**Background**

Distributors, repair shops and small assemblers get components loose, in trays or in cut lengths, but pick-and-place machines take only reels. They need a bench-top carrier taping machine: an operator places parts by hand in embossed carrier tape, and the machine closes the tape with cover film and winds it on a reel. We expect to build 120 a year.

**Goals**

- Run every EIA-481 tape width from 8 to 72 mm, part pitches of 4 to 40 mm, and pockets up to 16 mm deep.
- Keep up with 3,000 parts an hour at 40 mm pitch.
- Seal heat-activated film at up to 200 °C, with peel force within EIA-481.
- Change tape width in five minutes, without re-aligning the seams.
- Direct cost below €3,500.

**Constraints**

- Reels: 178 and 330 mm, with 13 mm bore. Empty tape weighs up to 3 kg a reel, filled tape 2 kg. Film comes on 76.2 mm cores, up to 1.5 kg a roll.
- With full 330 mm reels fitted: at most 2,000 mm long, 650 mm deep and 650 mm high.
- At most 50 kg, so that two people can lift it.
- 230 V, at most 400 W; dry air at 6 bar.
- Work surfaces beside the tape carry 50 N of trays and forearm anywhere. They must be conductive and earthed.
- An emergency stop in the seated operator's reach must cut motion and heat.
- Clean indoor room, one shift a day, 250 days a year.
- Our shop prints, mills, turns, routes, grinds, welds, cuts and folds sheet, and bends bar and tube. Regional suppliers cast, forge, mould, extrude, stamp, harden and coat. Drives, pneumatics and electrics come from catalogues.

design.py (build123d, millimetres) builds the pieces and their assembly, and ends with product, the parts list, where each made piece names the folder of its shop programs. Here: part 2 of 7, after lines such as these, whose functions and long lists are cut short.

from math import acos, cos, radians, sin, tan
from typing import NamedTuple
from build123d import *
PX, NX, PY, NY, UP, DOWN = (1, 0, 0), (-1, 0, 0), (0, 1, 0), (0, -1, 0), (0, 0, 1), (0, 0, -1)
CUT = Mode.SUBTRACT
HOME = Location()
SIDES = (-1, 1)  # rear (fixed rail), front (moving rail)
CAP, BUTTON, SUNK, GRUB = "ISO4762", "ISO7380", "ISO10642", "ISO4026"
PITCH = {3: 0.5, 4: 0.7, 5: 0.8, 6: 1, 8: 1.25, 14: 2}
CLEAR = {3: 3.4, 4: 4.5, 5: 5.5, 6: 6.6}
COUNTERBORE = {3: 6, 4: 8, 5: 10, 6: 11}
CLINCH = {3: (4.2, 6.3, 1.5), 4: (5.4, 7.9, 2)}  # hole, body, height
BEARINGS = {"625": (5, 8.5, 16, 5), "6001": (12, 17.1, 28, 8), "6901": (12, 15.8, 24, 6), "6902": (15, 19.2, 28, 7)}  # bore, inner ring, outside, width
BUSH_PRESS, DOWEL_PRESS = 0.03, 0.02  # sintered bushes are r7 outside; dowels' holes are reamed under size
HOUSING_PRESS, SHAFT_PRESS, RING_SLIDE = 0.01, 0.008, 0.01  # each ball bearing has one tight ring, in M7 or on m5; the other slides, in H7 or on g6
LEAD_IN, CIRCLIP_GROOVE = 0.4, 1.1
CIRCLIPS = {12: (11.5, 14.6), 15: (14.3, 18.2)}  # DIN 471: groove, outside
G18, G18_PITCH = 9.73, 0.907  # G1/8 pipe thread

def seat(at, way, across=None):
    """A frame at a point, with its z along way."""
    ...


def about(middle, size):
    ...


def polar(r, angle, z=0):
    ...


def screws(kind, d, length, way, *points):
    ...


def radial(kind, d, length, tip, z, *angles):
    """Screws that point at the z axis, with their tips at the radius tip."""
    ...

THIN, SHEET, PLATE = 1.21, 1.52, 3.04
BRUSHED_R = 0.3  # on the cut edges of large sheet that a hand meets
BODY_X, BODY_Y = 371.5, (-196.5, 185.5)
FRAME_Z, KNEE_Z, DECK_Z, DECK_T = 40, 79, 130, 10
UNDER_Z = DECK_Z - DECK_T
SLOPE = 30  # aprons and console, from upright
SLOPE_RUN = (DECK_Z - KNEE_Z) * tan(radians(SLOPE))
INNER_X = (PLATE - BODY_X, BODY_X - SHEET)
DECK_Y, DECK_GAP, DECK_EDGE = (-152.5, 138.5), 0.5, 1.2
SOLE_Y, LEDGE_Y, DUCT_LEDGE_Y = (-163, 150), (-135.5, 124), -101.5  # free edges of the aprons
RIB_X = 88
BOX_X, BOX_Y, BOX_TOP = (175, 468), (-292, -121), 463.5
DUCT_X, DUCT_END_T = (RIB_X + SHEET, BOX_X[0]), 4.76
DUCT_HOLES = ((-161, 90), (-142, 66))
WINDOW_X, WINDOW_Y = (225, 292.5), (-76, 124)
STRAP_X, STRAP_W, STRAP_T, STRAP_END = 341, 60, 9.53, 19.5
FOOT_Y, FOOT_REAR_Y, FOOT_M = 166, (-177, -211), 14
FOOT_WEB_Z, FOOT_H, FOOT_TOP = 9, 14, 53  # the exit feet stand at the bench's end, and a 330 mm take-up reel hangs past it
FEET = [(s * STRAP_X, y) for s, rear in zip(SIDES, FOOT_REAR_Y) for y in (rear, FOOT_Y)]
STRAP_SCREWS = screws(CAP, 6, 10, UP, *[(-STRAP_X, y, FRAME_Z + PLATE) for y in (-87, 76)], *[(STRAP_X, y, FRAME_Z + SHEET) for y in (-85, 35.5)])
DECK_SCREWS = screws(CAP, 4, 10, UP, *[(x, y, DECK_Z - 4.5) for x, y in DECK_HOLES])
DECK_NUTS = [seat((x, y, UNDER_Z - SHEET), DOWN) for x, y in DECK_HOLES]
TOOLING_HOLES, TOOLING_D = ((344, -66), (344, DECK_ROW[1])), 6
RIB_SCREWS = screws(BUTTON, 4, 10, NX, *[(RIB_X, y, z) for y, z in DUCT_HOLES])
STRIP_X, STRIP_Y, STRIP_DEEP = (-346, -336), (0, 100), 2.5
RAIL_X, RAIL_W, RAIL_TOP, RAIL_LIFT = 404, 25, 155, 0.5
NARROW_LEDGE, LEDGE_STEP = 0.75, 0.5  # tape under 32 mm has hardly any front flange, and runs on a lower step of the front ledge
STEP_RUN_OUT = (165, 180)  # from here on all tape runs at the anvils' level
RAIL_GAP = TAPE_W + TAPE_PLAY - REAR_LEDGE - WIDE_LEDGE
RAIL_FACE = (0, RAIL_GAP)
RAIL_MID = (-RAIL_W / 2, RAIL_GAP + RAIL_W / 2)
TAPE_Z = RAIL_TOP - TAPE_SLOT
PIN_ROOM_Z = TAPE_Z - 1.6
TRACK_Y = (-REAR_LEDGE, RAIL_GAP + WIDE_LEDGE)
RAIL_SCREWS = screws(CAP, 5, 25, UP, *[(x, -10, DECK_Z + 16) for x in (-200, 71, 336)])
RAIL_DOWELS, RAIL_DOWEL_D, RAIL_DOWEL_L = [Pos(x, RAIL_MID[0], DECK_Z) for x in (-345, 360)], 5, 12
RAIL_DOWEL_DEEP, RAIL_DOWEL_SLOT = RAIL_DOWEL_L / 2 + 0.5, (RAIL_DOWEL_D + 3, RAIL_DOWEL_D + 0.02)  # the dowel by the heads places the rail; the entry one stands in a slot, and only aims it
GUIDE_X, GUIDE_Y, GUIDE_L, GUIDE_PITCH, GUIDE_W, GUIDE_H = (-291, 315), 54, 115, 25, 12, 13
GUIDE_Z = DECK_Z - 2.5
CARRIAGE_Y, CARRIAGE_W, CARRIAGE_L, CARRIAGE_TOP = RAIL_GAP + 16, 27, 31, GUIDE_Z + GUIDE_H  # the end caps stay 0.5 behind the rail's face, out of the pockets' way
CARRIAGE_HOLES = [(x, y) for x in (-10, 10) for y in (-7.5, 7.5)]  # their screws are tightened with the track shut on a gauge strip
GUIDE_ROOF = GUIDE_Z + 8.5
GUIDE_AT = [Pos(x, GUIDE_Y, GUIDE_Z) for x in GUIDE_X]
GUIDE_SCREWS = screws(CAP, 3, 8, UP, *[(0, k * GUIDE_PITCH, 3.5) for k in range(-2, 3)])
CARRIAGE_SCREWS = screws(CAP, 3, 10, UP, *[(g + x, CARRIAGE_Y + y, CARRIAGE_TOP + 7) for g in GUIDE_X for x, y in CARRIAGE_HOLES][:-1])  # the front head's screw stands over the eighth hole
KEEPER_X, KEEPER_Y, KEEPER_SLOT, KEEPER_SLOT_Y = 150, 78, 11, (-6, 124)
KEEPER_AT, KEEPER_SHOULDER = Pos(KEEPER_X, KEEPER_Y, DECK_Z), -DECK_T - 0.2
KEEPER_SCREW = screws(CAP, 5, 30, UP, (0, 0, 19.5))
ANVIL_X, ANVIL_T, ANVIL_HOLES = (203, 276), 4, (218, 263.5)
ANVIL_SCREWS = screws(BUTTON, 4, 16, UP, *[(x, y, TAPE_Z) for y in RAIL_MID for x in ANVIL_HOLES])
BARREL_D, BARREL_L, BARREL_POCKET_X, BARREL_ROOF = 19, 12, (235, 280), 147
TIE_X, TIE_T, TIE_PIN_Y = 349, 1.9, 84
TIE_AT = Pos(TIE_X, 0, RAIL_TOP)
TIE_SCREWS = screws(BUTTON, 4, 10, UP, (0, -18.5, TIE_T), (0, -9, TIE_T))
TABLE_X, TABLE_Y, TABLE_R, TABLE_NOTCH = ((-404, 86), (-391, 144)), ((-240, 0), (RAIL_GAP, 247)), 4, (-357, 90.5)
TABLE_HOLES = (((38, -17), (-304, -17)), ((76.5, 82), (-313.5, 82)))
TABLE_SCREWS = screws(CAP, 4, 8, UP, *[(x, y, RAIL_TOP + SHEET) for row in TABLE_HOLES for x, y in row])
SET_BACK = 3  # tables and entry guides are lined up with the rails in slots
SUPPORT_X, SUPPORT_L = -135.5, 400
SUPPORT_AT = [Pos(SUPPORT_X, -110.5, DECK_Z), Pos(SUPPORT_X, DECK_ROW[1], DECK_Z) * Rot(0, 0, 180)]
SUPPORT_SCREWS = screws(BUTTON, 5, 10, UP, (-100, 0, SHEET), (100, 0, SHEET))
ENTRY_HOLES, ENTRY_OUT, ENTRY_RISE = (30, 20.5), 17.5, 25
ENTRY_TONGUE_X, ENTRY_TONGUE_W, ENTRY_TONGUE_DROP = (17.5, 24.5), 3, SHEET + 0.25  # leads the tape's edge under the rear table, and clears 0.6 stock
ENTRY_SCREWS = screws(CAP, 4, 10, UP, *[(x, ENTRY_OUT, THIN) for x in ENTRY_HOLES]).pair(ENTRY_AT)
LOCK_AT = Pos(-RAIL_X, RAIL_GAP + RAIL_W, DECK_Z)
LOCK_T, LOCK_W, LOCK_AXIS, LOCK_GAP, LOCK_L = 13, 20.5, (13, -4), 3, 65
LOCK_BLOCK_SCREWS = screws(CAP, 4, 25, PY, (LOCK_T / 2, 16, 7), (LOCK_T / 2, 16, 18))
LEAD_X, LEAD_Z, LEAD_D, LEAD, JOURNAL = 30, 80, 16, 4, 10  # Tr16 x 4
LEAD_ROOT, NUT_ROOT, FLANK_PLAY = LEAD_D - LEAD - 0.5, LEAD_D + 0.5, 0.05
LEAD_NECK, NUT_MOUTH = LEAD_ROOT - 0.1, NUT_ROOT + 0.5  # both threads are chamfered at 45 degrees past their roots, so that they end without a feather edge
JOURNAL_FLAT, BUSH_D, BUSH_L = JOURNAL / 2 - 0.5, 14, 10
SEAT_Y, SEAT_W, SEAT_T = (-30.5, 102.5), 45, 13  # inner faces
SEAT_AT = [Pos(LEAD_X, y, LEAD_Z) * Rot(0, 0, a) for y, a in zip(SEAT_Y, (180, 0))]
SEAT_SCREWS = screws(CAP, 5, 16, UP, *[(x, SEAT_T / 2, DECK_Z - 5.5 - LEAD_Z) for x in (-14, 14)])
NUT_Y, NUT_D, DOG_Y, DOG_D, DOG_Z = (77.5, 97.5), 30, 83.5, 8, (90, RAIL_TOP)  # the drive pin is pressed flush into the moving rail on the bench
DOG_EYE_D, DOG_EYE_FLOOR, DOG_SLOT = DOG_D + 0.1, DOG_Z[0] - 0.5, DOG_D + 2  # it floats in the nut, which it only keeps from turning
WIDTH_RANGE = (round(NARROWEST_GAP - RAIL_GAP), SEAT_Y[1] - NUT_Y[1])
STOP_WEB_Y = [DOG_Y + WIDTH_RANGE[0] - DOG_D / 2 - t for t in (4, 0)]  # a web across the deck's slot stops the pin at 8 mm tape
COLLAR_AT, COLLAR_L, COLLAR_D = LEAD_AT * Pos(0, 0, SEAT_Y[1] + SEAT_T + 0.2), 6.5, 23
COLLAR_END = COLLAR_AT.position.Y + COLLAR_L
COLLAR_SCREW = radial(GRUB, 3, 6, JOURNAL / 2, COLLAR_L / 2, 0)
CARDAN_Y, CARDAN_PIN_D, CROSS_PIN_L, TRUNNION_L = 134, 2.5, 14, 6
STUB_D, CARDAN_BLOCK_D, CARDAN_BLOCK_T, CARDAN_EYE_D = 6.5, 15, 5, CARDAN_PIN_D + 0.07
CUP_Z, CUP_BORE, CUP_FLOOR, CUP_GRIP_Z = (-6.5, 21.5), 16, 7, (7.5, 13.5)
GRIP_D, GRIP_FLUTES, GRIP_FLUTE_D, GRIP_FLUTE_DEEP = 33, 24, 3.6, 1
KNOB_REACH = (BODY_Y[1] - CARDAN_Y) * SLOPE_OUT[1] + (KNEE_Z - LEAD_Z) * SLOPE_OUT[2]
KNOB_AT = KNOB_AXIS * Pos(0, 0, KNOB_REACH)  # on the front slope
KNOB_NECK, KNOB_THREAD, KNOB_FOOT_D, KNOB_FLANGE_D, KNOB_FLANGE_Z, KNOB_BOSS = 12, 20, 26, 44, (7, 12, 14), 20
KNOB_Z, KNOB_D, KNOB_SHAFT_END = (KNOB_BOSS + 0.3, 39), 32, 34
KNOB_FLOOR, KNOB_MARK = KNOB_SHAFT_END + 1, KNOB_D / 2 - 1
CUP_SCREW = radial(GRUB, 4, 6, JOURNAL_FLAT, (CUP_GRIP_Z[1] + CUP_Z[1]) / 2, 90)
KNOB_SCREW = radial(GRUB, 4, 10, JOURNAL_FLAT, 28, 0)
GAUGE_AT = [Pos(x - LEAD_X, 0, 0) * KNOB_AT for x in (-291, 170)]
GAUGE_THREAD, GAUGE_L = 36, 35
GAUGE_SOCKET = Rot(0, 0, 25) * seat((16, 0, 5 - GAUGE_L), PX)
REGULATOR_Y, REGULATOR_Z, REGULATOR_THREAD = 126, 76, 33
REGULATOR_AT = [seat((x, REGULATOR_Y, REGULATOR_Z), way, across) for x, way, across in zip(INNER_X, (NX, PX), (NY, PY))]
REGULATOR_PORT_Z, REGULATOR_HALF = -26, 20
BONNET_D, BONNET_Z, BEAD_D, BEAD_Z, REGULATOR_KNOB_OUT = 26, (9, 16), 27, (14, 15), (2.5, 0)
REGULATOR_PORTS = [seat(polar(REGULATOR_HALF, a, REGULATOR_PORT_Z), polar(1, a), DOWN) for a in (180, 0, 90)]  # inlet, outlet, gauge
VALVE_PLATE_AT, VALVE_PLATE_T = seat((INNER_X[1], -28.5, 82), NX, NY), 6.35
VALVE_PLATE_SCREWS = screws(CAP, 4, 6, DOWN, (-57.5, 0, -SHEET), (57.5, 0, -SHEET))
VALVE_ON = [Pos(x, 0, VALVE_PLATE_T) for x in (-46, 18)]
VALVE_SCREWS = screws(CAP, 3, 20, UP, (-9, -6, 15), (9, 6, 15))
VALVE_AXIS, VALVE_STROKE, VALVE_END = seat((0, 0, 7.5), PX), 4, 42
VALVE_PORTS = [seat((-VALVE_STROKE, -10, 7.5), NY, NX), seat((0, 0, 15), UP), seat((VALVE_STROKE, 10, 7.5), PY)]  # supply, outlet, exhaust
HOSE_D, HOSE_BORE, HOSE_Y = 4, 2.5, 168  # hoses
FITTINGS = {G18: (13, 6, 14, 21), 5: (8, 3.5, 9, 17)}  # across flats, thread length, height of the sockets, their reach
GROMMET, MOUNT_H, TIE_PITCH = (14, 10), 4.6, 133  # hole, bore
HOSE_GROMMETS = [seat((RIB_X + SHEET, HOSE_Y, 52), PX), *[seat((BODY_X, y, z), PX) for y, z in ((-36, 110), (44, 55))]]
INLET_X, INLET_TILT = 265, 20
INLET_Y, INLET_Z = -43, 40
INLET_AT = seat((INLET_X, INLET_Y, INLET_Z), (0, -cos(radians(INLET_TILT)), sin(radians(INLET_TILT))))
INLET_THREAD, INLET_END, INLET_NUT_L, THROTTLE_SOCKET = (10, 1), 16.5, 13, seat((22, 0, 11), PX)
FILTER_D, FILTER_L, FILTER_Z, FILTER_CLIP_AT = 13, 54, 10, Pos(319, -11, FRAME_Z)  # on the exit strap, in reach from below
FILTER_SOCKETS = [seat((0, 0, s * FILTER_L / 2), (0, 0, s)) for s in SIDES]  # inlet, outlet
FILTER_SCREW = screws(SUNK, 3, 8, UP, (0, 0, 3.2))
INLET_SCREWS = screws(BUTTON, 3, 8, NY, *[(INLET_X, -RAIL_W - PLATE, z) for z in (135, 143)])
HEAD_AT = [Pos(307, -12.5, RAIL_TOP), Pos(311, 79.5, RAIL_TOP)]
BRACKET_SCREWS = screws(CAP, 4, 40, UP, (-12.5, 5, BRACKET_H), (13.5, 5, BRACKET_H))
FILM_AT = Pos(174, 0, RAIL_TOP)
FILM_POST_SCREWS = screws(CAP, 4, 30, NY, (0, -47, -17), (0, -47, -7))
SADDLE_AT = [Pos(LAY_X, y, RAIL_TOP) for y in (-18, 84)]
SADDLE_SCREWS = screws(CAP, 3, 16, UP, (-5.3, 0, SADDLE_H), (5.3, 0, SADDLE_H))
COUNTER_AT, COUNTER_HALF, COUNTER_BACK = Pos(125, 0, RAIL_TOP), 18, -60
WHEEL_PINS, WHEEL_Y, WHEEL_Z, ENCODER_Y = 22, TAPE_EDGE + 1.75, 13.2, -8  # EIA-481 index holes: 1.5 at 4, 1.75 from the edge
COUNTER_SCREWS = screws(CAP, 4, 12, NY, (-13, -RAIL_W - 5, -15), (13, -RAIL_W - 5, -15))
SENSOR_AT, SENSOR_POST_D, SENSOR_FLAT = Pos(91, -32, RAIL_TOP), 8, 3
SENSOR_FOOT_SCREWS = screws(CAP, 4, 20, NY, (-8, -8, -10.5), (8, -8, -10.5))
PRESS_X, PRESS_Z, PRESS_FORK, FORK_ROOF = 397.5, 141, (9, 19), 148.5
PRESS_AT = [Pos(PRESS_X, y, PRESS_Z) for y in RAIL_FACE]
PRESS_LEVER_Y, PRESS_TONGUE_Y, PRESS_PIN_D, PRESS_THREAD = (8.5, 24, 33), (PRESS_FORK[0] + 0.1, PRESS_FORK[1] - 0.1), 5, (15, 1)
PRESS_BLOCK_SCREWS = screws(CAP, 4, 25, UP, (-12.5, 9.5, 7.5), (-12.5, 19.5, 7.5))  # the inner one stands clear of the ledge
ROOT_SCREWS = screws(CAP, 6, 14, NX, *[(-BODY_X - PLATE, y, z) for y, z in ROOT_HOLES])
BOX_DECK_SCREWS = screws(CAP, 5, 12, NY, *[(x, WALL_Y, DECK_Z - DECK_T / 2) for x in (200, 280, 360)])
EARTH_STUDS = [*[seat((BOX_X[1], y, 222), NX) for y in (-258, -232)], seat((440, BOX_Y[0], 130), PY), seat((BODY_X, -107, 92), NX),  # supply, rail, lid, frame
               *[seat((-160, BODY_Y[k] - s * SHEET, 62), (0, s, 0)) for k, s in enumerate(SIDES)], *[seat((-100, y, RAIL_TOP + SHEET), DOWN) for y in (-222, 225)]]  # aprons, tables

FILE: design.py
# ---------------------------------------------------------------- features, used inside BuildPart
def profile(plane, corners):
    """A closed sketch through corners (u, v) or (u, v, radius)."""
    points, runs = [Vector(c[0], c[1]) for c in corners], []
    for k, (p, corner) in enumerate(zip(points, corners)):
        if len(corner) == 2:
            runs.append((p, None, p))
            continue
        a, b = (points[k - 1] - p).normalized(), (points[(k + 1) % len(points)] - p).normalized()
        half, r = acos(a.dot(b)) / 2, corner[2]
        runs.append((p + a * (r / tan(half)), p + (a + b).normalized() * (r / sin(half) - r), p + b * (r / tan(half))))
    with BuildSketch(plane) as sketch:
        with BuildLine():
            for (start, middle, end), following in zip(runs, runs[1:] + runs[:1]):
                if middle is not None:
                    ThreePointArc(start, middle, end)
                if (following[0] - end).length > 1e-6:
                    Line(end, following[0])
        make_face()
    return sketch.sketch


def oblong(u, v, r=0):
    return [(a, b, r) if r else (a, b) for a, b in ((u[0], v[0]), (u[1], v[0]), (u[1], v[1]), (u[0], v[1]))]


def folded(line, t):
    """Corners of a bent sheet's section: line is one face, and the metal lies to its left. A bend's inside radius is t, or the third number of its point."""
    points = [Vector(p[0], p[1]) for p in line]
    ways = [(b - a).normalized() for a, b in zip(points, points[1:])]
    near, far = [], []
    for p, given, a, b in zip(points, line, ways[:1] + ways, ways + ways[-1:]):
        q = p + Vector(-a.Y - b.Y, a.X + b.X) * (t / (1 + a.dot(b)))
        turn, r = a.cross(b).Z, given[2] if len(given) > 2 else t
        near.append((p.X, p.Y, r + t * (turn > 0)) if abs(turn) > 1e-9 else (p.X, p.Y))
        far.append((q.X, q.Y, r + t * (turn < 0)) if abs(turn) > 1e-9 else (q.X, q.Y))
    return near + far[::-1]


def prism(axis, corners, span, mode=Mode.ADD):
    """A profile extruded along "x" (corners in y, z), "y" (x, z) or "z" (x, y)."""
    low, high = sorted(span)
    plane = {"x": Plane.YZ.offset(low), "y": Plane.XZ.offset(-high), "z": Plane.XY.offset(low)}[axis]
    extrude(profile(plane, corners), amount=high - low, dir=plane.z_dir, mode=mode)


def block(x, y, z, mode=Mode.ADD):
    with Locations((min(x), min(y), min(z))):
        Box(abs(x[1] - x[0]), abs(y[1] - y[0]), abs(z[1] - z[0]), align=Align.MIN, mode=mode)


def turned(*outline, mode=Mode.ADD):
    """A body of revolution about z, through corners (diameter, z)."""
    revolve(profile(Plane.XZ, [(c[0] / 2, *c[1:]) for c in outline]), Axis.Z, mode=mode)


def stepped(start, *steps, edge=0.5):
    """A shaft along z from start, in steps (diameter, end), chamfered at both ends."""
    corners, z = [], start
    for d, end in steps:
        corners, z = corners + [(d, z), (d, end)], end
    first, last = steps[0][0], steps[-1][0]
    turned((0, start), (first - 2 * edge, start), (first, start + edge), *corners[1:-1], (last, z - edge), (last - 2 * edge, z), (0, z))


def boss(d, span, *places, mode=Mode.ADD):
    with Locations(*[p * Pos(0, 0, sum(span) / 2) for p in places or [HOME]]):
        Cylinder(d / 2, abs(span[1] - span[0]), mode=mode)


def bore(d, span, *places):
    boss(d, span, *places, mode=CUT)


def fit_bore(d, span, place=HOME, mouths=1):
    """A reamed or bored hole, with a lead-in at the first end of span or at both."""
    bore(d, span, place)
    for mouth, far in (span, span[::-1])[:mouths]:
        with Locations(place * seat((0, 0, mouth), UP if far > mouth else DOWN)):
            Cone(d / 2 + LEAD_IN, d / 2, LEAD_IN, align=(Align.CENTER, Align.CENTER, Align.MIN), mode=CUT)


def bearing_seats(size, ends, deeper=0, fits=(-HOUSING_PRESS, RING_SLIDE)):
    """A bore along z with a seat at each end; the shoulders touch the outer rings only."""
    _, inner_ring, outside, width = BEARINGS[size]
    bore(round((inner_ring + 2 * outside) / 3), ends)
    for end, way, fit in zip(ends, (1, -1), fits):
        fit_bore(outside + fit, (end, end + way * (width + deeper)))


def hexagon(flats, span, mode=Mode.ADD):
    prism("z", [polar(flats / 2 / cos(radians(30)), a)[:2] for a in range(0, 360, 60)], span, mode)


def opening(size, *places):
    """A rectangular cut-out for a panel unit."""
    with Locations(*places):
        Box(*size, 4 * SHEET, mode=CUT)


def slot(x, y, width, z):
    """An upright slot between two centres along y."""
    prism("z", oblong(about(x, width), (min(y) - width / 2, max(y) + width / 2), width / 2), z, CUT)


def flutes(d, count, width, span):
    with Locations((0, 0, sum(span) / 2)), PolarLocations(d / 2, count):
        Box(width, width, span[1] - span[0], rotation=(0, 0, 45), mode=CUT)


def clearance(s, grip, sunk=0):
    """Clearance holes, grip deep under the heads; sunk is the depth of a counterbore."""
    bore(CLEAR[s.d], (-grip, 0), *s.seats)
    if sunk:
        bore(COUNTERBORE[s.d], (0, sunk), *s.seats)
    if s.kind == SUNK:
        with Locations(*s.seats):
            Cone(s.d / 2, 1.12 * s.d, 0.62 * s.d, align=(Align.CENTER, Align.CENTER, Align.MAX), mode=CUT)


def drilled(d, depth, *places):
    """Blind holes under the places, with the drill's point."""
    bore(d, (-depth, 0), *places)
    with Locations(*[p * Pos(0, 0, -depth) * Rot(180, 0, 0) for p in places]):
        Cone(d / 2, 0, 0.3 * d, align=(Align.CENTER, Align.CENTER, Align.MIN), mode=CUT)


def dowel_holes(d, depth, *places):
    """Blind and reamed; the drill goes deeper."""
    bore(d, (-depth, 0), *places)
    drilled(round(d - 0.2, 1), depth + 0.5, *places)


def tapped(s, through=0, spare=2):
    """Tapped holes: through to that depth under the seat, or blind, spare pitches past the screw with the tap drill two more."""
    pitch, above = PITCH[s.d], 6 if s.kind == GRUB else 0
    bore(s.d, (-(through or s.length + spare * pitch), above), *s.seats)
    if not through:
        drilled(s.d - pitch, s.length + (spare + 2) * pitch, *s.seats)


def brushed(blank, axis, *levels):
    """A sheet piece, with the rims rounded of those faces that lie square to axis at these levels."""
    with BuildPart() as part:
        add(blank)
        faces = [face for level in levels for face in part.faces().filter_by(axis).filter_by_position(axis, *about(level, 0.1))]
        fillet([edge for face in faces for edge in face.outer_wire().edges()], BRUSHED_R)
    return part.part


def along_y(x, z):
    return seat((x, 0, z), PY)


def along_x(y, z):
    return seat((0, y, z), PX)


# ---------------------------------------------------------------- standard parts
def make_screw(s):
    d, tip = s.d, 0.6 * PITCH[s.d]
    shank = [(0, -s.length), (d - 2 * tip, -s.length), (d, tip - s.length)]
    with BuildPart() as screw:
        if s.kind == CAP:
            head, top, key = {3: 5.5, 4: 7, 5: 8.5, 6: 10}[d], d, {3: 2.5, 4: 3, 5: 4, 6: 5}[d]
            turned(*shank, (d, 0), (head, 0), (head, 0.9 * d), (0.9 * head, d), (0, d))
        elif s.kind == BUTTON:
            top, key = 0.55 * d, {3: 2, 4: 2.5, 5: 3}[d]
            turned(*shank, (d, 0), (1.9 * d, 0), (1.9 * d, 0.08 * d), (1.72 * d, 0.22 * d), (0.8 * d, top), (0, top))
        elif s.kind == SUNK:
            top, key = 0, {3: 2, 4: 2.5}[d]
            turned(*shank, (d, -0.62 * d), (2.24 * d, 0), (0, 0))
        else:
            top, key = 0, d / 2
            turned(*shank, (d, 0), (0, 0))
        hexagon(key, (top - 0.45 * d, top), CUT)
    return screw.part


def make_nut(d, flats, height):
    with BuildPart() as nut:
        hexagon(flats, (0, height))
        turned((0, 0), (flats, 0), (1.2 * flats, 0.06 * flats), (1.2 * flats, height - 0.06 * flats), (flats, height), (0, height), mode=Mode.INTERSECT)
        bore(d, (0, height))
    return nut.part


def make_ring(inside, outside, length):
    """Washers, bushes and bearing rings."""
    with BuildPart() as ring:
        boss(outside, (0, length))
        bore(inside, (0, length))
    return ring.part


def make_inner_ring(size):
    inside, between, _, width = BEARINGS[size]
    return make_ring(inside, between, width)


def make_outer_ring(size):
    _, between, outside, width = BEARINGS[size]
    return make_ring(between + 0.1, outside, width)


def make_ring_nut(thread, outside, height, grooves):
    with BuildPart() as nut:
        stepped(0, (outside, height))
        flutes(outside, grooves, 2, (0, height))
        bore(thread, (0, height))
    return nut.part


def make_dowel(d, length):
    with BuildPart() as dowel:
        stepped(0, (d, length), edge=0.4)
    return dowel.part


def make_clinch_nut(d):
    hole, body, height = CLINCH[d]
    with BuildPart() as nut:
        turned((d, -0.9), (hole, -0.9), (hole, 0), (body, 0), (body, height), (d, height))
    return nut.part


def make_standoff(length):
    """M4, male and female."""
    with BuildPart() as post:
        hexagon(7, (0, length))
        boss(4, (-6, 0))
        bore(4, (length - 10, length))
    return post.part


def make_thumb_screw(length):
    with BuildPart() as screw:
        stepped(-length, (4, 0), (16, 5), edge=0.4)
        flutes(16, 24, 0.7, (0, 5))
    return screw.part


def make_lock_screw():
    with BuildPart() as screw:
        stepped(-LOCK_L, (6, 0), (9.5, 6), edge=0.4)
        stepped(5.5, (20, 14), edge=1)
    return screw.part


def make_circlip(shaft):
    """Sprung into its groove."""
    groove, outside = CIRCLIPS[shaft]
    with BuildPart() as clip:
        boss(outside, (0, 1))
        block((-5, 5), (-outside / 2 - 1.3, -groove / 2 + 2), (0, 1))
        bore(groove, (0, 1))
        block((-1.6, 1.6), (-outside, 0), (0, 1), CUT)
        bore(1.7, (0, 1), *[Pos(s * 3.3, 0.3 - outside / 2) for s in SIDES])
    return clip.part


# ---------------------------------------------------------------- frame
def shoulder(k):
    """The outside of the rear (0) or front (1) apron in y and z, from the sole up to the deck's level."""
    return [(BODY_Y[k], FRAME_Z), (BODY_Y[k], KNEE_Z), (BODY_Y[k] - SIDES[k] * SLOPE_RUN, DECK_Z)]


def apron(k, x, deck_edge, ledge):
    """Sole, upright, slope and top, then a step down to the ledge that the deck lies on."""
    step = deck_edge + SIDES[k] * DECK_GAP
    prism("x", folded([(SOLE_Y[k], FRAME_Z), *shoulder(k), (step, DECK_Z), (step, UNDER_Z), (ledge, UNDER_Z)][::SIDES[k]], SHEET), x)
    bore(CLINCH[4][0], (-SHEET, 0), *DECK_NUTS)
    bore(4, (0, SHEET), *EARTH_STUDS)


def foot_holes():
    bore(FOOT_M + 1, (0, SHEET), *[Pos(x, y, FRAME_Z) for x, y in FEET])


def front_apron_blank():
    with BuildPart() as part:
        apron(1, INNER_X, DECK_Y[1], LEDGE_Y[1])
        foot_holes()
        bore(GAUGE_THREAD + 0.4, (-SHEET - 1, 1), *GAUGE_AT)
        bore(KNOB_THREAD + 1.6, (-SHEET - 1, 1), KNOB_AT)  # the housing is lined up with the joint before its nut is drawn tight
        clearance(SUPPORT_SCREWS.on(SUPPORT_AT[1]), 15)
    return part.part


def make_front_apron():
    """The machine is carried by the aprons' soles."""
    return brushed(front_apron_blank(), Axis.Y, SOLE_Y[1])


def rear_apron_blank():
    with BuildPart() as part:
        apron(0, (INNER_X[0], RIB_X), DECK_Y[0], LEDGE_Y[0])
        foot_holes()
    return part.part


def make_rear_apron():
    return brushed(rear_apron_blank(), Axis.Y, SOLE_Y[0])


def make_duct():
    with BuildPart() as part:
        apron(0, DUCT_X, BOX_Y[1], DUCT_LEDGE_Y)
    return part.part


def round_shoulder(k):
    return [(*p, 2 * SHEET) for p in shoulder(k)]


def make_duct_end():
    wall, step, floor, top = BODY_Y[0] + SHEET, BOX_Y[1] - DECK_GAP - SHEET, FRAME_Z + SHEET, DECK_Z - SHEET
    knee, crest = KNEE_Z - SHEET * tan(radians(SLOPE / 2)), BODY_Y[0] + SLOPE_RUN + SHEET * tan(radians(45 - SLOPE / 2))
    with BuildPart() as part:
        prism("x", [(wall, floor, SHEET), (wall, knee, SHEET), (crest, top, SHEET), (step, top, SHEET), (step, floor)], (0, DUCT_END_T))
        bore(4, (0, DUCT_END_T), *[along_x(*h) for h in DUCT_HOLES])
    return part.part


def end_plate(side, t, rear, sole):
    """An upright plate with a sole bent inward, between the aprons' soles."""
    x, toe = side * BODY_X, side * (STRAP_X - 15)
    prism("x", [*rear, *round_shoulder(1)[::-1]], (x, x - side * t))
    prism("x", oblong((sole[0] - t, sole[1] + t), (FRAME_Z - t, FRAME_Z + 3 * t), t / 2), (x, x - side * t), CUT)
    prism("y", folded([(toe, FRAME_Z), (x, FRAME_Z), (x, KNEE_Z)][::side], t), sole)
    clearance(STRAP_SCREWS, t)
    bore(REGULATOR_THREAD + 0.5, (0, t), *REGULATOR_AT)


def make_entry_end_plate():
    with BuildPart() as part:
        end_plate(-1, PLATE, round_shoulder(0), (SOLE_Y[0] + 4, SOLE_Y[1] - 4))
        clearance(ROOT_SCREWS, 2 * PLATE)
    return part.part


def make_exit_end_plate():
    with BuildPart() as part:
        end_plate(1, SHEET, [(BOX_Y[1], FRAME_Z), (BOX_Y[1], DECK_Z)], (BOX_Y[1] + 10, SOLE_Y[1] - 4))
        clearance(VALVE_PLATE_SCREWS.on(VALVE_PLATE_AT), SHEET)
        bore(4, (0, SHEET), *EARTH_STUDS)
        bore(GROMMET[0], (-SHEET, 0), *HOSE_GROMMETS)
    return part.part


def rib_blank():
    top, wall, step = UNDER_Z - SHEET, BODY_Y[1] - SHEET, DECK_Y[0] - DECK_GAP - SHEET
    knee = KNEE_Z - 0.5
    with BuildPart() as part:
        prism("x", [*round_shoulder(0), (step, DECK_Z), (step, top), (wall - (top - knee) * tan(radians(SLOPE)), top), (wall, knee, 2), (wall, FRAME_Z + SHEET, 2),
                    (SOLE_Y[1] - 0.5, FRAME_Z + SHEET), (SOLE_Y[1] - 0.5, FRAME_Z)], (RIB_X, RIB_X + SHEET))
        clearance(RIB_SCREWS, SHEET)
        bore(GROMMET[0], (-SHEET, 0), *HOSE_GROMMETS)
    return part.part


def make_rib():
    return brushed(rib_blank(), Axis.X, RIB_X, RIB_X + SHEET)


def foot_strap(k):
    z = (FRAME_Z - STRAP_T, FRAME_Z)
    with BuildPart() as part:
        prism("z", oblong(about(SIDES[k] * STRAP_X, STRAP_W), (FOOT_REAR_Y[k] - STRAP_END, FOOT_Y + STRAP_END), 1), z)
        bore(FOOT_M, z, *[Pos(x, y) for x, y in FEET])
        tapped(STRAP_SCREWS, through=15)
        if k:
            tapped(FILTER_SCREW.on(FILTER_CLIP_AT))
    return part.part


def make_entry_strap():
    return foot_strap(0)


def make_exit_strap():
    return foot_strap(1)


def make_foot_pad():
    with BuildPart() as part:
        turned((8, FOOT_WEB_Z), (19, FOOT_WEB_Z), (19, 3), (26, 3), (26, 8.5), (38, 4.5), (38, 0.5), (45, 0.5), (45, 5), (48, 5), (48, 0), (56, 0), (56, 4), (60, 4.5), (60, 6.5), (32, FOOT_H), (8, FOOT_H))
    return part.part


def make_foot_stem():
    with BuildPart() as part:
        stepped(5, (11, FOOT_WEB_Z), (8, FOOT_H), (FOOT_M, FOOT_TOP), edge=1)
        for s in SIDES:  # spanner flats
            block((s * 6, s * 8), (-5, 5), (FOOT_H, FOOT_H + 5), CUT)
    return part.part


def make_deck():
    x0, x1, z = INNER_X[0] + DECK_GAP, INNER_X[1] - DECK_GAP, (UNDER_Z, DECK_Z)
    notch = DUCT_X[0] - DECK_GAP
    with BuildPart() as part:
        prism("z", [(x0, DECK_Y[0]), (notch, DECK_Y[0]), (notch, BOX_Y[1]), (x1, BOX_Y[1]), (x1, DECK_Y[1]), (x0, DECK_Y[1])], z)
        for y in (*DECK_Y, BOX_Y[1]):  # the lower edges clear the aprons' bends
            chamfer(part.edges().filter_by(Axis.X).group_by(Axis.Z)[0].filter_by_position(Axis.Y, y - 0.1, y + 0.1), DECK_EDGE)
        bore(8, z, Pos(notch + 2, BOX_Y[1] - 2))  # corner relief
        prism("z", oblong(WINDOW_X, WINDOW_Y, 3.5), z, CUT)  # round corners
        prism("z", oblong(about(KEEPER_X, KEEPER_SLOT), KEEPER_SLOT_Y, KEEPER_SLOT / 2), z, CUT)
        slot(LEAD_X, (0, STOP_WEB_Y[0] - DOG_SLOT / 2), DOG_SLOT, z)
        slot(LEAD_X, (STOP_WEB_Y[1] + DOG_SLOT / 2, DOG_Y + WIDTH_RANGE[1] + 1), DOG_SLOT, z)
        slot(sum(STRIP_X) / 2, STRIP_Y, STRIP_X[1] - STRIP_X[0] + 0.2, (DECK_Z - STRIP_DEEP, DECK_Z))
        bore(TOOLING_D, z, *[Pos(*h) for h in TOOLING_HOLES])
        clearance(DECK_SCREWS, DECK_T, 5)
        clearance(SEAT_SCREWS.on(*SEAT_AT), DECK_T, 6)
        for x in GUIDE_X:
            prism("z", oblong((x - GUIDE_W / 2, x + GUIDE_W / 2 + 0.2), about(GUIDE_Y, GUIDE_L + 7), 3.5), (GUIDE_Z, DECK_Z), CUT)
        dowel_holes(RAIL_DOWEL_D - DOWEL_PRESS, RAIL_DOWEL_L / 2, *RAIL_DOWELS)
        tapped(RAIL_SCREWS, through=30)
        tapped(SUPPORT_SCREWS.on(*SUPPORT_AT), through=15)
        tapped(GUIDE_SCREWS._replace(seats=GUIDE_SCREWS.seats[::2]).on(*GUIDE_AT), through=15)
        tapped(GUIDE_SCREWS._replace(seats=GUIDE_SCREWS.seats[1::2]).on(*GUIDE_AT), spare=1.5)
        tapped(BOX_DECK_SCREWS)
    return part.part


def make_slide_strip():
    """Carries the moving rail's entry end."""
    with BuildPart() as part:
        block((0, STRIP_X[1] - STRIP_X[0]), (0.2, STRIP_Y[1] - STRIP_Y[0]), (0, STRIP_DEEP + RAIL_LIFT))
    return part.part


# ---------------------------------------------------------------- track
def rail(k, low):
    """What both rails have: ledge, anvil seat, barrel pocket, fork and the holes of anvil, press block, table, entry guide and saddle."""
    face, side, x = RAIL_FACE[k], SIDES[k], (-RAIL_X, RAIL_X)
    back, ledge = face + side * RAIL_W, TAPE_Z + k * LEDGE_STEP
    prism("x", [(face, low), (face, ledge), (TRACK_Y[k], ledge), (TRACK_Y[k], RAIL_TOP), (back, RAIL_TOP), (back, low)], x)
    block((ANVIL_X[0] - 0.1, ANVIL_X[1] + 0.1), (face, back), (TAPE_Z - ANVIL_T, RAIL_TOP), CUT)
    prism("z", oblong(BARREL_POCKET_X, about(RAIL_MID[k], BARREL_L + 1), 3.5), (low, BARREL_ROOF), CUT)
    prism("z", oblong((PRESS_X - 8, RAIL_X + 5), sorted(face + side * y for y in PRESS_FORK), 2.5), (low, FORK_ROOF), CUT)
    bore(PRESS_PIN_D - DOWEL_PRESS, (face, back), along_y(PRESS_X, PRESS_Z))
    clearance(PRESS_BLOCK_SCREWS.pair(PRESS_AT).side(k), 20, 8)
    first, second = ANVIL_SCREWS.side(k).seats
    tapped(ANVIL_SCREWS._replace(seats=[first]))
    clearance(ANVIL_SCREWS._replace(seats=[second]), 10)
    tapped(TABLE_SCREWS.side(k))
    tapped(ENTRY_SCREWS.side(k), through=30)
    tapped(SADDLE_SCREWS.on(SADDLE_AT[k]))


def make_fixed_rail():
    with BuildPart() as part:
        rail(0, DECK_Z)
        for x in GUIDE_X:  # room for the guides' ends
            prism("z", oblong(about(x, GUIDE_W + 4), (-5, 5), 2.5), (DECK_Z, GUIDE_ROOF), CUT)
        prism("z", oblong(about(COUNTER_AT.position.X, 22), (WHEEL_Y - 1, 3), 1.7), (PIN_ROOM_Z, RAIL_TOP), CUT)  # room for the counter's pins
        clearance(RAIL_SCREWS, 20, 10)
        with BuildSketch(RAIL_DOWELS[0]):
            SlotOverall(*RAIL_DOWEL_SLOT)
        extrude(amount=RAIL_DOWEL_DEEP, mode=CUT)
        dowel_holes(RAIL_DOWEL_D, RAIL_DOWEL_DEEP, RAIL_DOWELS[1] * Rot(180, 0, 0))
        tapped(BRACKET_SCREWS.pair(HEAD_AT).side(0))
        tapped(TIE_SCREWS.on(TIE_AT))
        tapped(FILM_POST_SCREWS.on(FILM_AT))
        tapped(COUNTER_SCREWS.on(COUNTER_AT))
        tapped(SENSOR_FOOT_SCREWS.on(SENSOR_AT))
        tapped(INLET_SCREWS, through=10)
    return part.part


def make_moving_rail():
    narrow, wide = RAIL_GAP + NARROW_LEDGE, TRACK_Y[1]
    with BuildPart() as part:
        rail(1, DECK_Z + RAIL_LIFT)
        prism("z", [(-RAIL_X, RAIL_GAP), (RAIL_X, RAIL_GAP), (RAIL_X, wide), (STEP_RUN_OUT[1], wide), (STEP_RUN_OUT[0], narrow), (-RAIL_X, narrow)], (TAPE_Z, RAIL_TOP), CUT)  # the ledge's lower step
        for x in GUIDE_X:
            block(about(x, CARRIAGE_W + 0.4), about(RAIL_MID[1], RAIL_W), (DECK_Z, CARRIAGE_TOP), CUT)
        clearance(CARRIAGE_SCREWS, 8, 8)
        for p in (s.position for s in CARRIAGE_SCREWS.seats if s.position.Y > CARRIAGE_Y):  # the outer holes and their counterbores open to the rail's back
            slot(p.X, (p.Y, RAIL_GAP + RAIL_W), COUNTERBORE[3], (p.Z, RAIL_TOP))
            slot(p.X, (p.Y, RAIL_GAP + RAIL_W), CLEAR[3], (CARRIAGE_TOP, p.Z))
        clearance(KEEPER_SCREW.on(KEEPER_AT), 20, 6)
        bore(DOG_D - DOWEL_PRESS, (RAIL_TOP, DECK_Z), Pos(LEAD_X, DOG_Y))
        tapped(BRACKET_SCREWS.pair(HEAD_AT).side(1))
        tapped(screws(CAP, 4, 8, UP, (TIE_X, TIE_PIN_Y, RAIL_TOP)))
        tapped(LOCK_BLOCK_SCREWS.on(LOCK_AT))
    return part.part

def guide_section(play):
    w = GUIDE_W / 2 + play
    half = [(w, -play), (w, 3.6), (w - 1, 4.6), (w - 1, 5.4), (w, 6.4), (w, 8 + play)]
    return half + [(-u, v) for u, v in half[::-1]]


def make_guide_rail():
    with BuildPart() as part:
        prism("y", guide_section(0), about(0, GUIDE_L))
        clearance(GUIDE_SCREWS, 4, 5)
    return part.part


def make_guide_carriage():
    with BuildPart() as part:
        block(about(0, CARRIAGE_W), about(0, 21.7), (3, GUIDE_H))
        block(about(0, CARRIAGE_W - 0.8), about(0, CARRIAGE_L), (3, GUIDE_H - 0.5))  # end caps with wipers
        prism("y", guide_section(0.05), (-20, 20), CUT)
        bore(3, (GUIDE_H - 3.5, GUIDE_H), *[Pos(*h) for h in CARRIAGE_HOLES])
    return part.part


def make_keeper():
    """A T-nut in the deck's slot that holds the moving rail down."""
    with BuildPart() as part:
        prism("z", oblong(about(0, 21), about(0, 21), 1), (KEEPER_SHOULDER - 6, KEEPER_SHOULDER))
        block(about(0, KEEPER_SLOT - 0.4), about(0, 19), (KEEPER_SHOULDER, RAIL_LIFT))
        tapped(KEEPER_SCREW, through=40)
    return part.part


def make_anvil():
    with BuildPart() as part:
        block((0, ANVIL_X[1] - ANVIL_X[0]), about(0, RAIL_W), about(0, ANVIL_T))
        bore(CLEAR[4], about(0, ANVIL_T), *[Pos(x - ANVIL_X[0], 0) for x in ANVIL_HOLES])
    return part.part


def make_anvil_barrel():
    """A barrel nut that rocks in its pocket, so that the anvil is drawn down flat."""
    with BuildPart() as part:
        stepped(-BARREL_L / 2, (BARREL_D, BARREL_L / 2), edge=1)
        tapped(radial(BUTTON, 4, 16, 0.8, 0, 0))
    return part.part


def make_tie_strap():
    with BuildPart() as part:
        prism("z", oblong(about(0, 11), (-RAIL_W, 97), 1), (0, TIE_T))
        slot(0, (2, TIE_PIN_Y + WIDTH_RANGE[1] + 1), 5.3, (0, TIE_T))
        clearance(TIE_SCREWS, TIE_T)
    return part.part


def make_tie_pin():
    """Shoulder screw 5 x 2, M4."""
    with BuildPart() as part:
        stepped(-8, (4, 0), (5, 2.1), (9, 6), edge=0.4)
        hexagon(2.5, (4, 6), CUT)
    return part.part


def table_slots(k):
    for x, y in TABLE_HOLES[k]:
        slot(x, (y, y - SIDES[k] * SET_BACK), CLEAR[4], (0, SHEET))
    bore(4, (0, SHEET), Pos(0, 0, -RAIL_TOP) * EARTH_STUDS[6 + k])


def rear_table_blank():
    with BuildPart() as part:
        prism("z", oblong(TABLE_X[0], TABLE_Y[0], TABLE_R), (0, SHEET))
        prism("z", oblong(about(-RAIL_X, 2 * ENTRY_TONGUE_X[1] + 1), about(0, 9), 1), (0, SHEET), CUT)  # room for the entry guides
        table_slots(0)
        for x in ENTRY_HOLES:
            slot(x - RAIL_X, (-ENTRY_OUT, SET_BACK - ENTRY_OUT), CLEAR[4], (0, SHEET))
    return part.part


def make_rear_table():
    return brushed(rear_table_blank(), Axis.Z, 0, SHEET)


def front_table_blank():
    (x0, x1), (y0, y1), (nx, ny) = TABLE_X[1], TABLE_Y[1], TABLE_NOTCH
    with BuildPart() as part:
        prism("z", [(*p, TABLE_R) for p in ((x0, ny), (nx, ny), (nx, y0), (x1, y0), (x1, y1), (x0, y1))], (0, SHEET))
        table_slots(1)
    return part.part


def make_front_table():
    return brushed(front_table_blank(), Axis.Z, 0, SHEET)


def make_table_support():
    high = RAIL_TOP - DECK_Z
    with BuildPart() as part:
        prism("x", folded([(-6, high), (-17.5, high), (-17.5, 0), (8.5, 0)], SHEET), about(0, SUPPORT_L))
        clearance(SUPPORT_SCREWS, SHEET)
    return part.part


def entry_guide(side):
    with BuildPart() as part:
        prism("y", folded([(-10, 18 * tan(radians(ENTRY_RISE))), (8, 0, 20), (15, 0)], THIN), (-4, RAIL_W))
        fillet(part.faces().sort_by(Axis.X)[0].edges().group_by(SortBy.LENGTH)[0], 3)
        prism("z", [(15, 5.5), (36, 5.5, 3), (36, RAIL_W, 3), (15, RAIL_W)], (0, THIN))
        for x in ENTRY_HOLES:
            slot(x, (ENTRY_OUT - SET_BACK, ENTRY_OUT), CLEAR[4], (0, THIN))
        if side < 0:
            prism("y", folded([(15, 0), (ENTRY_TONGUE_X[0], 0), (ENTRY_TONGUE_X[1], -ENTRY_TONGUE_DROP)], THIN), (0, ENTRY_TONGUE_W))
            mirror(about=Plane.XZ, mode=Mode.REPLACE)
    return part.part


def make_rear_entry_guide():
    return entry_guide(-1)


def make_front_entry_guide():
    return entry_guide(1)


def make_lock_block():
    with BuildPart() as part:
        block((0, LOCK_T), (0, LOCK_W), (-12, 24.5))
        bore(6, (0, LOCK_T), along_x(*LOCK_AXIS))
        clearance(LOCK_BLOCK_SCREWS, 16, 5)
    return part.part


# ---------------------------------------------------------------- width drive
def thread_groove(flank, first, turns):
    """Cuts a right-hand groove of one lead a turn. flank: (radius, half width) at its two edges."""
    section = profile(Plane.XZ, [*flank, *[(r, -w) for r, w in flank[::-1]]])
    turn = Solid.sweep(section.face(), Wire([Edge.make_helix(LEAD, LEAD, LEAD_D / 2)]), is_frenet=True)
    for k in range(turns):
        add(Pos(0, 0, first + k * LEAD) * turn, mode=CUT, clean=False)


def flank(r, way):
    """Half width at the radius r of a 30 degree trapezoidal groove that opens outward (1) or inward (-1)."""
    return r, LEAD / 4 + FLANK_PLAY + way * (r - (LEAD_D - LEAD / 2) / 2) * tan(radians(15))


def lead_screw_blank():
    y0, y1 = SEAT_Y[0] + 0.1, SEAT_Y[1] - 0.1
    with BuildPart() as part:
        stepped(SEAT_Y[0] - 12, (JOURNAL - 0.03, y0), (LEAD_NECK, y1), (JOURNAL - 0.03, COLLAR_END), (STUB_D, CARDAN_Y + 3.5))
        stepped(y0 + 3, (LEAD_D, y1 - 1.5), edge=(LEAD_D - LEAD_NECK) / 2)
    return part.part


def make_lead_screw():
    """ISO 2904 Tr16 x 4."""
    blank = lead_screw_blank()
    with BuildPart() as part:
        add(blank)
        bore(CARDAN_PIN_D - DOWEL_PRESS, about(0, JOURNAL), along_y(0, CARDAN_Y))
        thread_groove([flank(LEAD_ROOT / 2, 1), flank(LEAD_D / 2 + 0.3, 1)], -8 * LEAD, 34)
    return part.part


def make_lead_nut():
    with BuildPart() as part:
        stepped(NUT_Y[0], (NUT_D, NUT_Y[1]))
        with Locations(*[seat((0, 0, y), way) for y, way in zip(NUT_Y, (DOWN, UP))]):
            CounterSinkHole((LEAD_D - LEAD) / 2, NUT_MOUTH / 2, NUT_Y[1] - NUT_Y[0], 90)
        with Locations(seat((0, -NUT_D / 2, DOG_Y), NY)):
            CounterSinkHole(DOG_EYE_D / 2, DOG_EYE_D / 2 + 2 * LEAD_IN, LEAD_Z + NUT_D / 2 - DOG_EYE_FLOOR, 90)
        thread_groove([flank((LEAD_D - LEAD) / 2 - 0.3, -1), flank(NUT_ROOT / 2, -1)], 18.5 * LEAD, 7)
    return part.part


def make_screw_seat():
    w, top = SEAT_W / 2, UNDER_Z - LEAD_Z
    with BuildPart() as part:
        prism("y", [(-w, top), (-w, -13), (5 - w, -18), (w - 5, -18), (w, -13), (w, top)], (0, SEAT_T))
        fit_bore(BUSH_D, (0, BUSH_L), along_y(0, 0))
        bore(JOURNAL + 1, (0, SEAT_T), along_y(0, 0))
        tapped(SEAT_SCREWS)
    return part.part


def make_screw_collar():
    with BuildPart() as part:
        stepped(0, (COLLAR_D, COLLAR_L))
        fit_bore(JOURNAL, (0, COLLAR_L), mouths=2)
        tapped(COLLAR_SCREW, through=8)
    return part.part


def grip_flutes(span):
    """Round flutes for the fingers; a land lies on x."""
    with Locations((0, 0, sum(span) / 2)), PolarLocations((GRIP_D + GRIP_FLUTE_D) / 2 - GRIP_FLUTE_DEEP, GRIP_FLUTES, 180 / GRIP_FLUTES):
        Cylinder(GRIP_FLUTE_D / 2, span[1] - span[0], mode=CUT)


def make_cardan_cup():
    """The knob's half of the joint; the block swings in it on two trunnions."""
    with BuildPart() as part:
        stepped(CUP_Z[0], (COLLAR_D, CUP_GRIP_Z[0]), (GRIP_D, CUP_GRIP_Z[1]), (COLLAR_D, CUP_Z[1]))
        grip_flutes(CUP_GRIP_Z)
        fit_bore(CUP_BORE, (CUP_Z[0], CUP_FLOOR))
        fit_bore(JOURNAL, (CUP_Z[1], CUP_FLOOR))
        bore(CARDAN_PIN_D - DOWEL_PRESS, about(0, GRIP_D), along_x(0, 0))
        tapped(CUP_SCREW, through=7)
    return part.part


def make_cardan_block():
    """The lead screw's stub swings 30 degrees each way in its slot."""
    z = about(0, CARDAN_BLOCK_T)
    with BuildPart() as part:
        stepped(z[0], (CARDAN_BLOCK_D, z[1]), edge=0.3)
        with BuildSketch():
            SlotOverall(10.6, STUB_D + 0.1)
        extrude(amount=z[1], both=True, mode=CUT)
        bore(CARDAN_EYE_D, about(0, CUP_BORE), along_x(0, 0), along_y(0, 0))
    return part.part


def make_knob_shaft():
    start, flat = CUP_FLOOR + 1 - KNOB_REACH, (JOURNAL_FLAT, JOURNAL)
    with BuildPart() as part:
        stepped(start, (JOURNAL - 0.03, KNOB_SHAFT_END))
        block(about(0, JOURNAL), flat, (start, CUP_Z[1] - KNOB_REACH), CUT)
        block(flat, about(0, JOURNAL), (KNOB_Z[0] + 1, KNOB_SHAFT_END), CUT)
    return part.part


def make_knob_housing():
    """It is held by its fluted collar while the nut behind the apron is drawn tight."""
    root, rim, face = KNOB_FLANGE_Z
    with BuildPart() as part:
        stepped(-KNOB_NECK, (KNOB_THREAD, -SHEET), (KNOB_THREAD - 1.5, 0), (KNOB_FOOT_D, face), (GRIP_D, KNOB_BOSS))
        turned((KNOB_FOOT_D, root), (KNOB_FLANGE_D, rim), (KNOB_FLANGE_D, face), (KNOB_FOOT_D, face))
        grip_flutes((face, KNOB_BOSS))
        fit_bore(BUSH_D, (-KNOB_NECK, KNOB_BOSS), mouths=2)
    return part.part


def make_knob():
    with BuildPart() as part:
        stepped(KNOB_Z[0], (KNOB_D, KNOB_Z[1]), edge=0.8)
        block(about(0, 3.5), (KNOB_MARK, KNOB_D), KNOB_Z, CUT)  # index groove: every tape width lies a whole number of turns from the 8 mm stop
        fit_bore(JOURNAL, (KNOB_Z[0], KNOB_FLOOR))
        tapped(KNOB_SCREW, through=11)
    return part.part


# ---------------------------------------------------------------- air
def make_gauge_case():
    with BuildPart() as part:
        stepped(-GAUGE_L, (9, -17), (GAUGE_THREAD, 0), (42, 7.5))
        bore(37, (3, 7.5))
        boss(HOSE_D + 4, (-16, 0), GAUGE_SOCKET)  # push-in elbow
        bore(HOSE_D, (-13, 0), GAUGE_SOCKET)
        bore(2, (-16, 0), GAUGE_SOCKET)
        bore(HOSE_BORE, (3 - GAUGE_L, -10))
    return part.part


def make_gauge_dial():
    with BuildPart() as part:
        boss(37, (3, 3.6))
        bore(1.5, (3, 3.6))
        with Locations((0, 0, 3.6)), PolarLocations(15.5, 11, 135, 297):
            Box(3, 0.6, 0.4, mode=CUT)
    return part.part


def make_gauge_needle():
    with BuildPart() as part:
        boss(3.5, (3.6, 5))
        boss(1.5, (3, 3.6))
        prism("z", [(-5, -1), (15, -0.3), (15, 0.3), (-5, 1)], (4.4, 4.9))
    return part.part


def make_gauge_window():
    with BuildPart() as part:
        boss(37, (6, 7))
    return part.part


def make_regulator():
    with BuildPart() as part:
        prism("z", oblong(about(0, 2 * REGULATOR_HALF), about(0, 2 * REGULATOR_HALF), 5), (-40, -12))
        stepped(-50, (26, -12), (39, 0), (REGULATOR_THREAD, BONNET_Z[0]), (BONNET_D, BONNET_Z[1]))
        boss(BEAD_D, BEAD_Z)
        bore(G18, (-8, 0), *REGULATOR_PORTS)
        for port, d in zip(REGULATOR_PORTS, (4, 4, 3)):
            bore(d, (-REGULATOR_HALF, 0), port)
    return part.part


def make_regulator_knob():
    with BuildPart() as part:
        turned((0, BONNET_Z[1]), (BONNET_D, BONNET_Z[1]), (BONNET_D, BONNET_Z[0]), (29, BONNET_Z[0]), (32, 11), (32, 29), (26, 33), (0, 33))
        flutes(32, 20, 1.8, (12, 28))
        bore(BEAD_D, BEAD_Z, *[Pos(0, 0, -out) for out in REGULATOR_KNOB_OUT])  # it clicks on the bead, in and out
    return part.part


def make_fitting(thread, *ways):
    """A push-in elbow or tee, with a hose socket toward each way."""
    flats, length, high, reach = FITTINGS[thread]
    sockets = [seat((0, 0, high), way) for way in ways]
    with BuildPart() as part:
        hexagon(flats, (0, length - 1))
        stepped(-length, (thread, 0), (flats - 0.4, high + 6))
        boss(HOSE_D + 5.5, (0, reach - 2.5), *sockets)
        boss(HOSE_D + 4, (0, reach), *sockets)  # release rings
        bore(HOSE_D, (reach - 13, reach), *sockets)
        bore(HOSE_BORE, (0, reach), *sockets)
        bore(HOSE_BORE + 0.2, (-length, high + 2))
    return part.part


def make_silencer():
    with BuildPart() as part:
        hexagon(8, (0, 3))
        turned((2.5, -3.5), (5, -3.5), (5, 0), (6.5, 0), (6.5, 3), (5.5, 11), (0, 11), (0, 9), (2.5, 9))
    return part.part


def make_grommet(size, panel=SHEET):
    """It is pushed in by its coned lip."""
    hole, inside = size
    with BuildPart() as part:
        turned((inside, 2, 0.4), (hole + 4, 2, 0.8), (hole + 4, 0), (hole, 0), (hole, -panel), (hole + (hole - inside) / 2, -panel), (hole - 0.5, -panel - 2), (inside, -panel - 2, 0.4))
    return part.part


def make_tie_mount():
    """The bundle runs along x, and its tie passes under the bridge."""
    with BuildPart() as part:
        prism("z", oblong(about(0, 19), about(0, 19), 2), (0, 1.8))
        block(about(0, 8), about(0, 5), (0, MOUNT_H))
        block(about(0, 4), about(0, 5), (1.8, MOUNT_H - 1.2), CUT)
    return part.part


def make_throttle():
    """Elbow flow control, M5; a 4 mm tube goes in from +x."""
    with BuildPart() as part:
        hexagon(8, (0, 3))
        stepped(-3.5, (5, 3), (10, 17), (3.5, 28), (7, 37), edge=0.4)
        hexagon(7, (19, 21.5))
        for d, span in ((7, (-22, 0)), (10.6, (-13, -4)), (9.5, (-2, 0))):
            boss(d, span, THROTTLE_SOCKET)
        bore(HOSE_D, (-13, 0), THROTTLE_SOCKET)
        bore(1.6, (-22, 0), THROTTLE_SOCKET)
        bore(2, (-3.5, 12.5))
    return part.part


def make_valve_plate():
    with BuildPart() as part:
        prism("z", oblong(about(0, 130), about(0, 26), 2), (0, VALVE_PLATE_T))
        tapped(VALVE_PLATE_SCREWS, through=10)
        tapped(VALVE_SCREWS.on(*VALVE_ON), through=25)
    return part.part


def make_valve():
    """3/2 spool valve; the coil is at +x."""
    with BuildPart() as part:
        block((-13, 13), (-10, 10), (0, 15))
        prism("x", oblong((-9, 9), (0.5, 14.5), 2), (13, VALVE_END))
        bore(4, (-7 - VALVE_STROKE, 30), VALVE_AXIS)
        for port, reach in zip(VALVE_PORTS, (10, 7.5, 10)):
            bore(5, (-4, 0), port)
            bore(2, (-reach, 0), port)
        clearance(VALVE_SCREWS, 15)
    return part.part


def make_valve_spool():
    """At rest its waist joins outlet and exhaust; the coil moves it on to join supply and outlet."""
    with BuildPart() as part:
        stepped(-7, (3.96, -1.2), (1.5, VALVE_STROKE + 1.2), (3.96, 30), edge=0.3)
    return part.part


def make_inlet_strap():
    tilt = radians(INLET_TILT)
    toe = (INLET_Y - 11 * sin(tilt), INLET_Z - 11 * cos(tilt))
    with BuildPart() as part:
        prism("x", folded([toe, (-RAIL_W, INLET_Z + (-RAIL_W - INLET_Y) / tan(tilt)), (-RAIL_W, 148)], PLATE), about(INLET_X, 17))
        fillet(part.faces().sort_by(Axis.Z)[0].edges().group_by(SortBy.LENGTH)[0], 8)
        bore(INLET_THREAD[0] + 0.2, (-1, PLATE + 1), INLET_AT)
        clearance(INLET_SCREWS, PLATE)
    return part.part


def make_inlet_socket():
    """Bulkhead union for a 6 mm supply hose. Its body carries the air through strap and nut, and the throttle's gasket seals on its end."""
    with BuildPart() as part:
        hexagon(13, (-17.5, 0))
        boss(INLET_THREAD[0], (0, INLET_END))
        bore(6, (-17.5, -3))
        bore(4.2, (-3, INLET_END))
        bore(5, (INLET_END - 5, INLET_END))
    return part.part


def make_inlet_nut():
    """It is held while the union is drawn tight by its hexagon."""
    with BuildPart() as part:
        turned((INLET_THREAD[0], 0), (21, 0), (21, 10), (14, INLET_NUT_L), (INLET_THREAD[0], INLET_NUT_L))
    return part.part


def make_air_filter():
    """The element lies in the barrel between two push-in ends."""
    end, barrel = FILTER_L / 2, 13
    with BuildPart() as part:
        stepped(-end, (8, 2 - end), (11, -barrel), (FILTER_D, barrel), (11, end - 2), (8, end), edge=0.3)
        bore(FILTER_D - 3, (1 - barrel, barrel - 1))
        bore(HOSE_BORE, (-end, end))
        bore(HOSE_D, (-13, 0), *FILTER_SOCKETS)
    return part.part


def make_filter_clip():
    """The filter snaps in from above."""
    eye, y = along_y(0, FILTER_Z), about(0, 14)
    with BuildPart() as part:
        block(about(0, 10), y, (0, FILTER_Z))
        boss(FILTER_D + 2.4, y, eye)
        bore(FILTER_D, y, eye)
        block(about(0, FILTER_D - 1), y, (FILTER_Z, FILTER_Z + FILTER_D), CUT)
        clearance(FILTER_SCREW, 4)
        bore(7, (0, FILTER_D / 2), *FILTER_SCREW.seats)
    return part.part
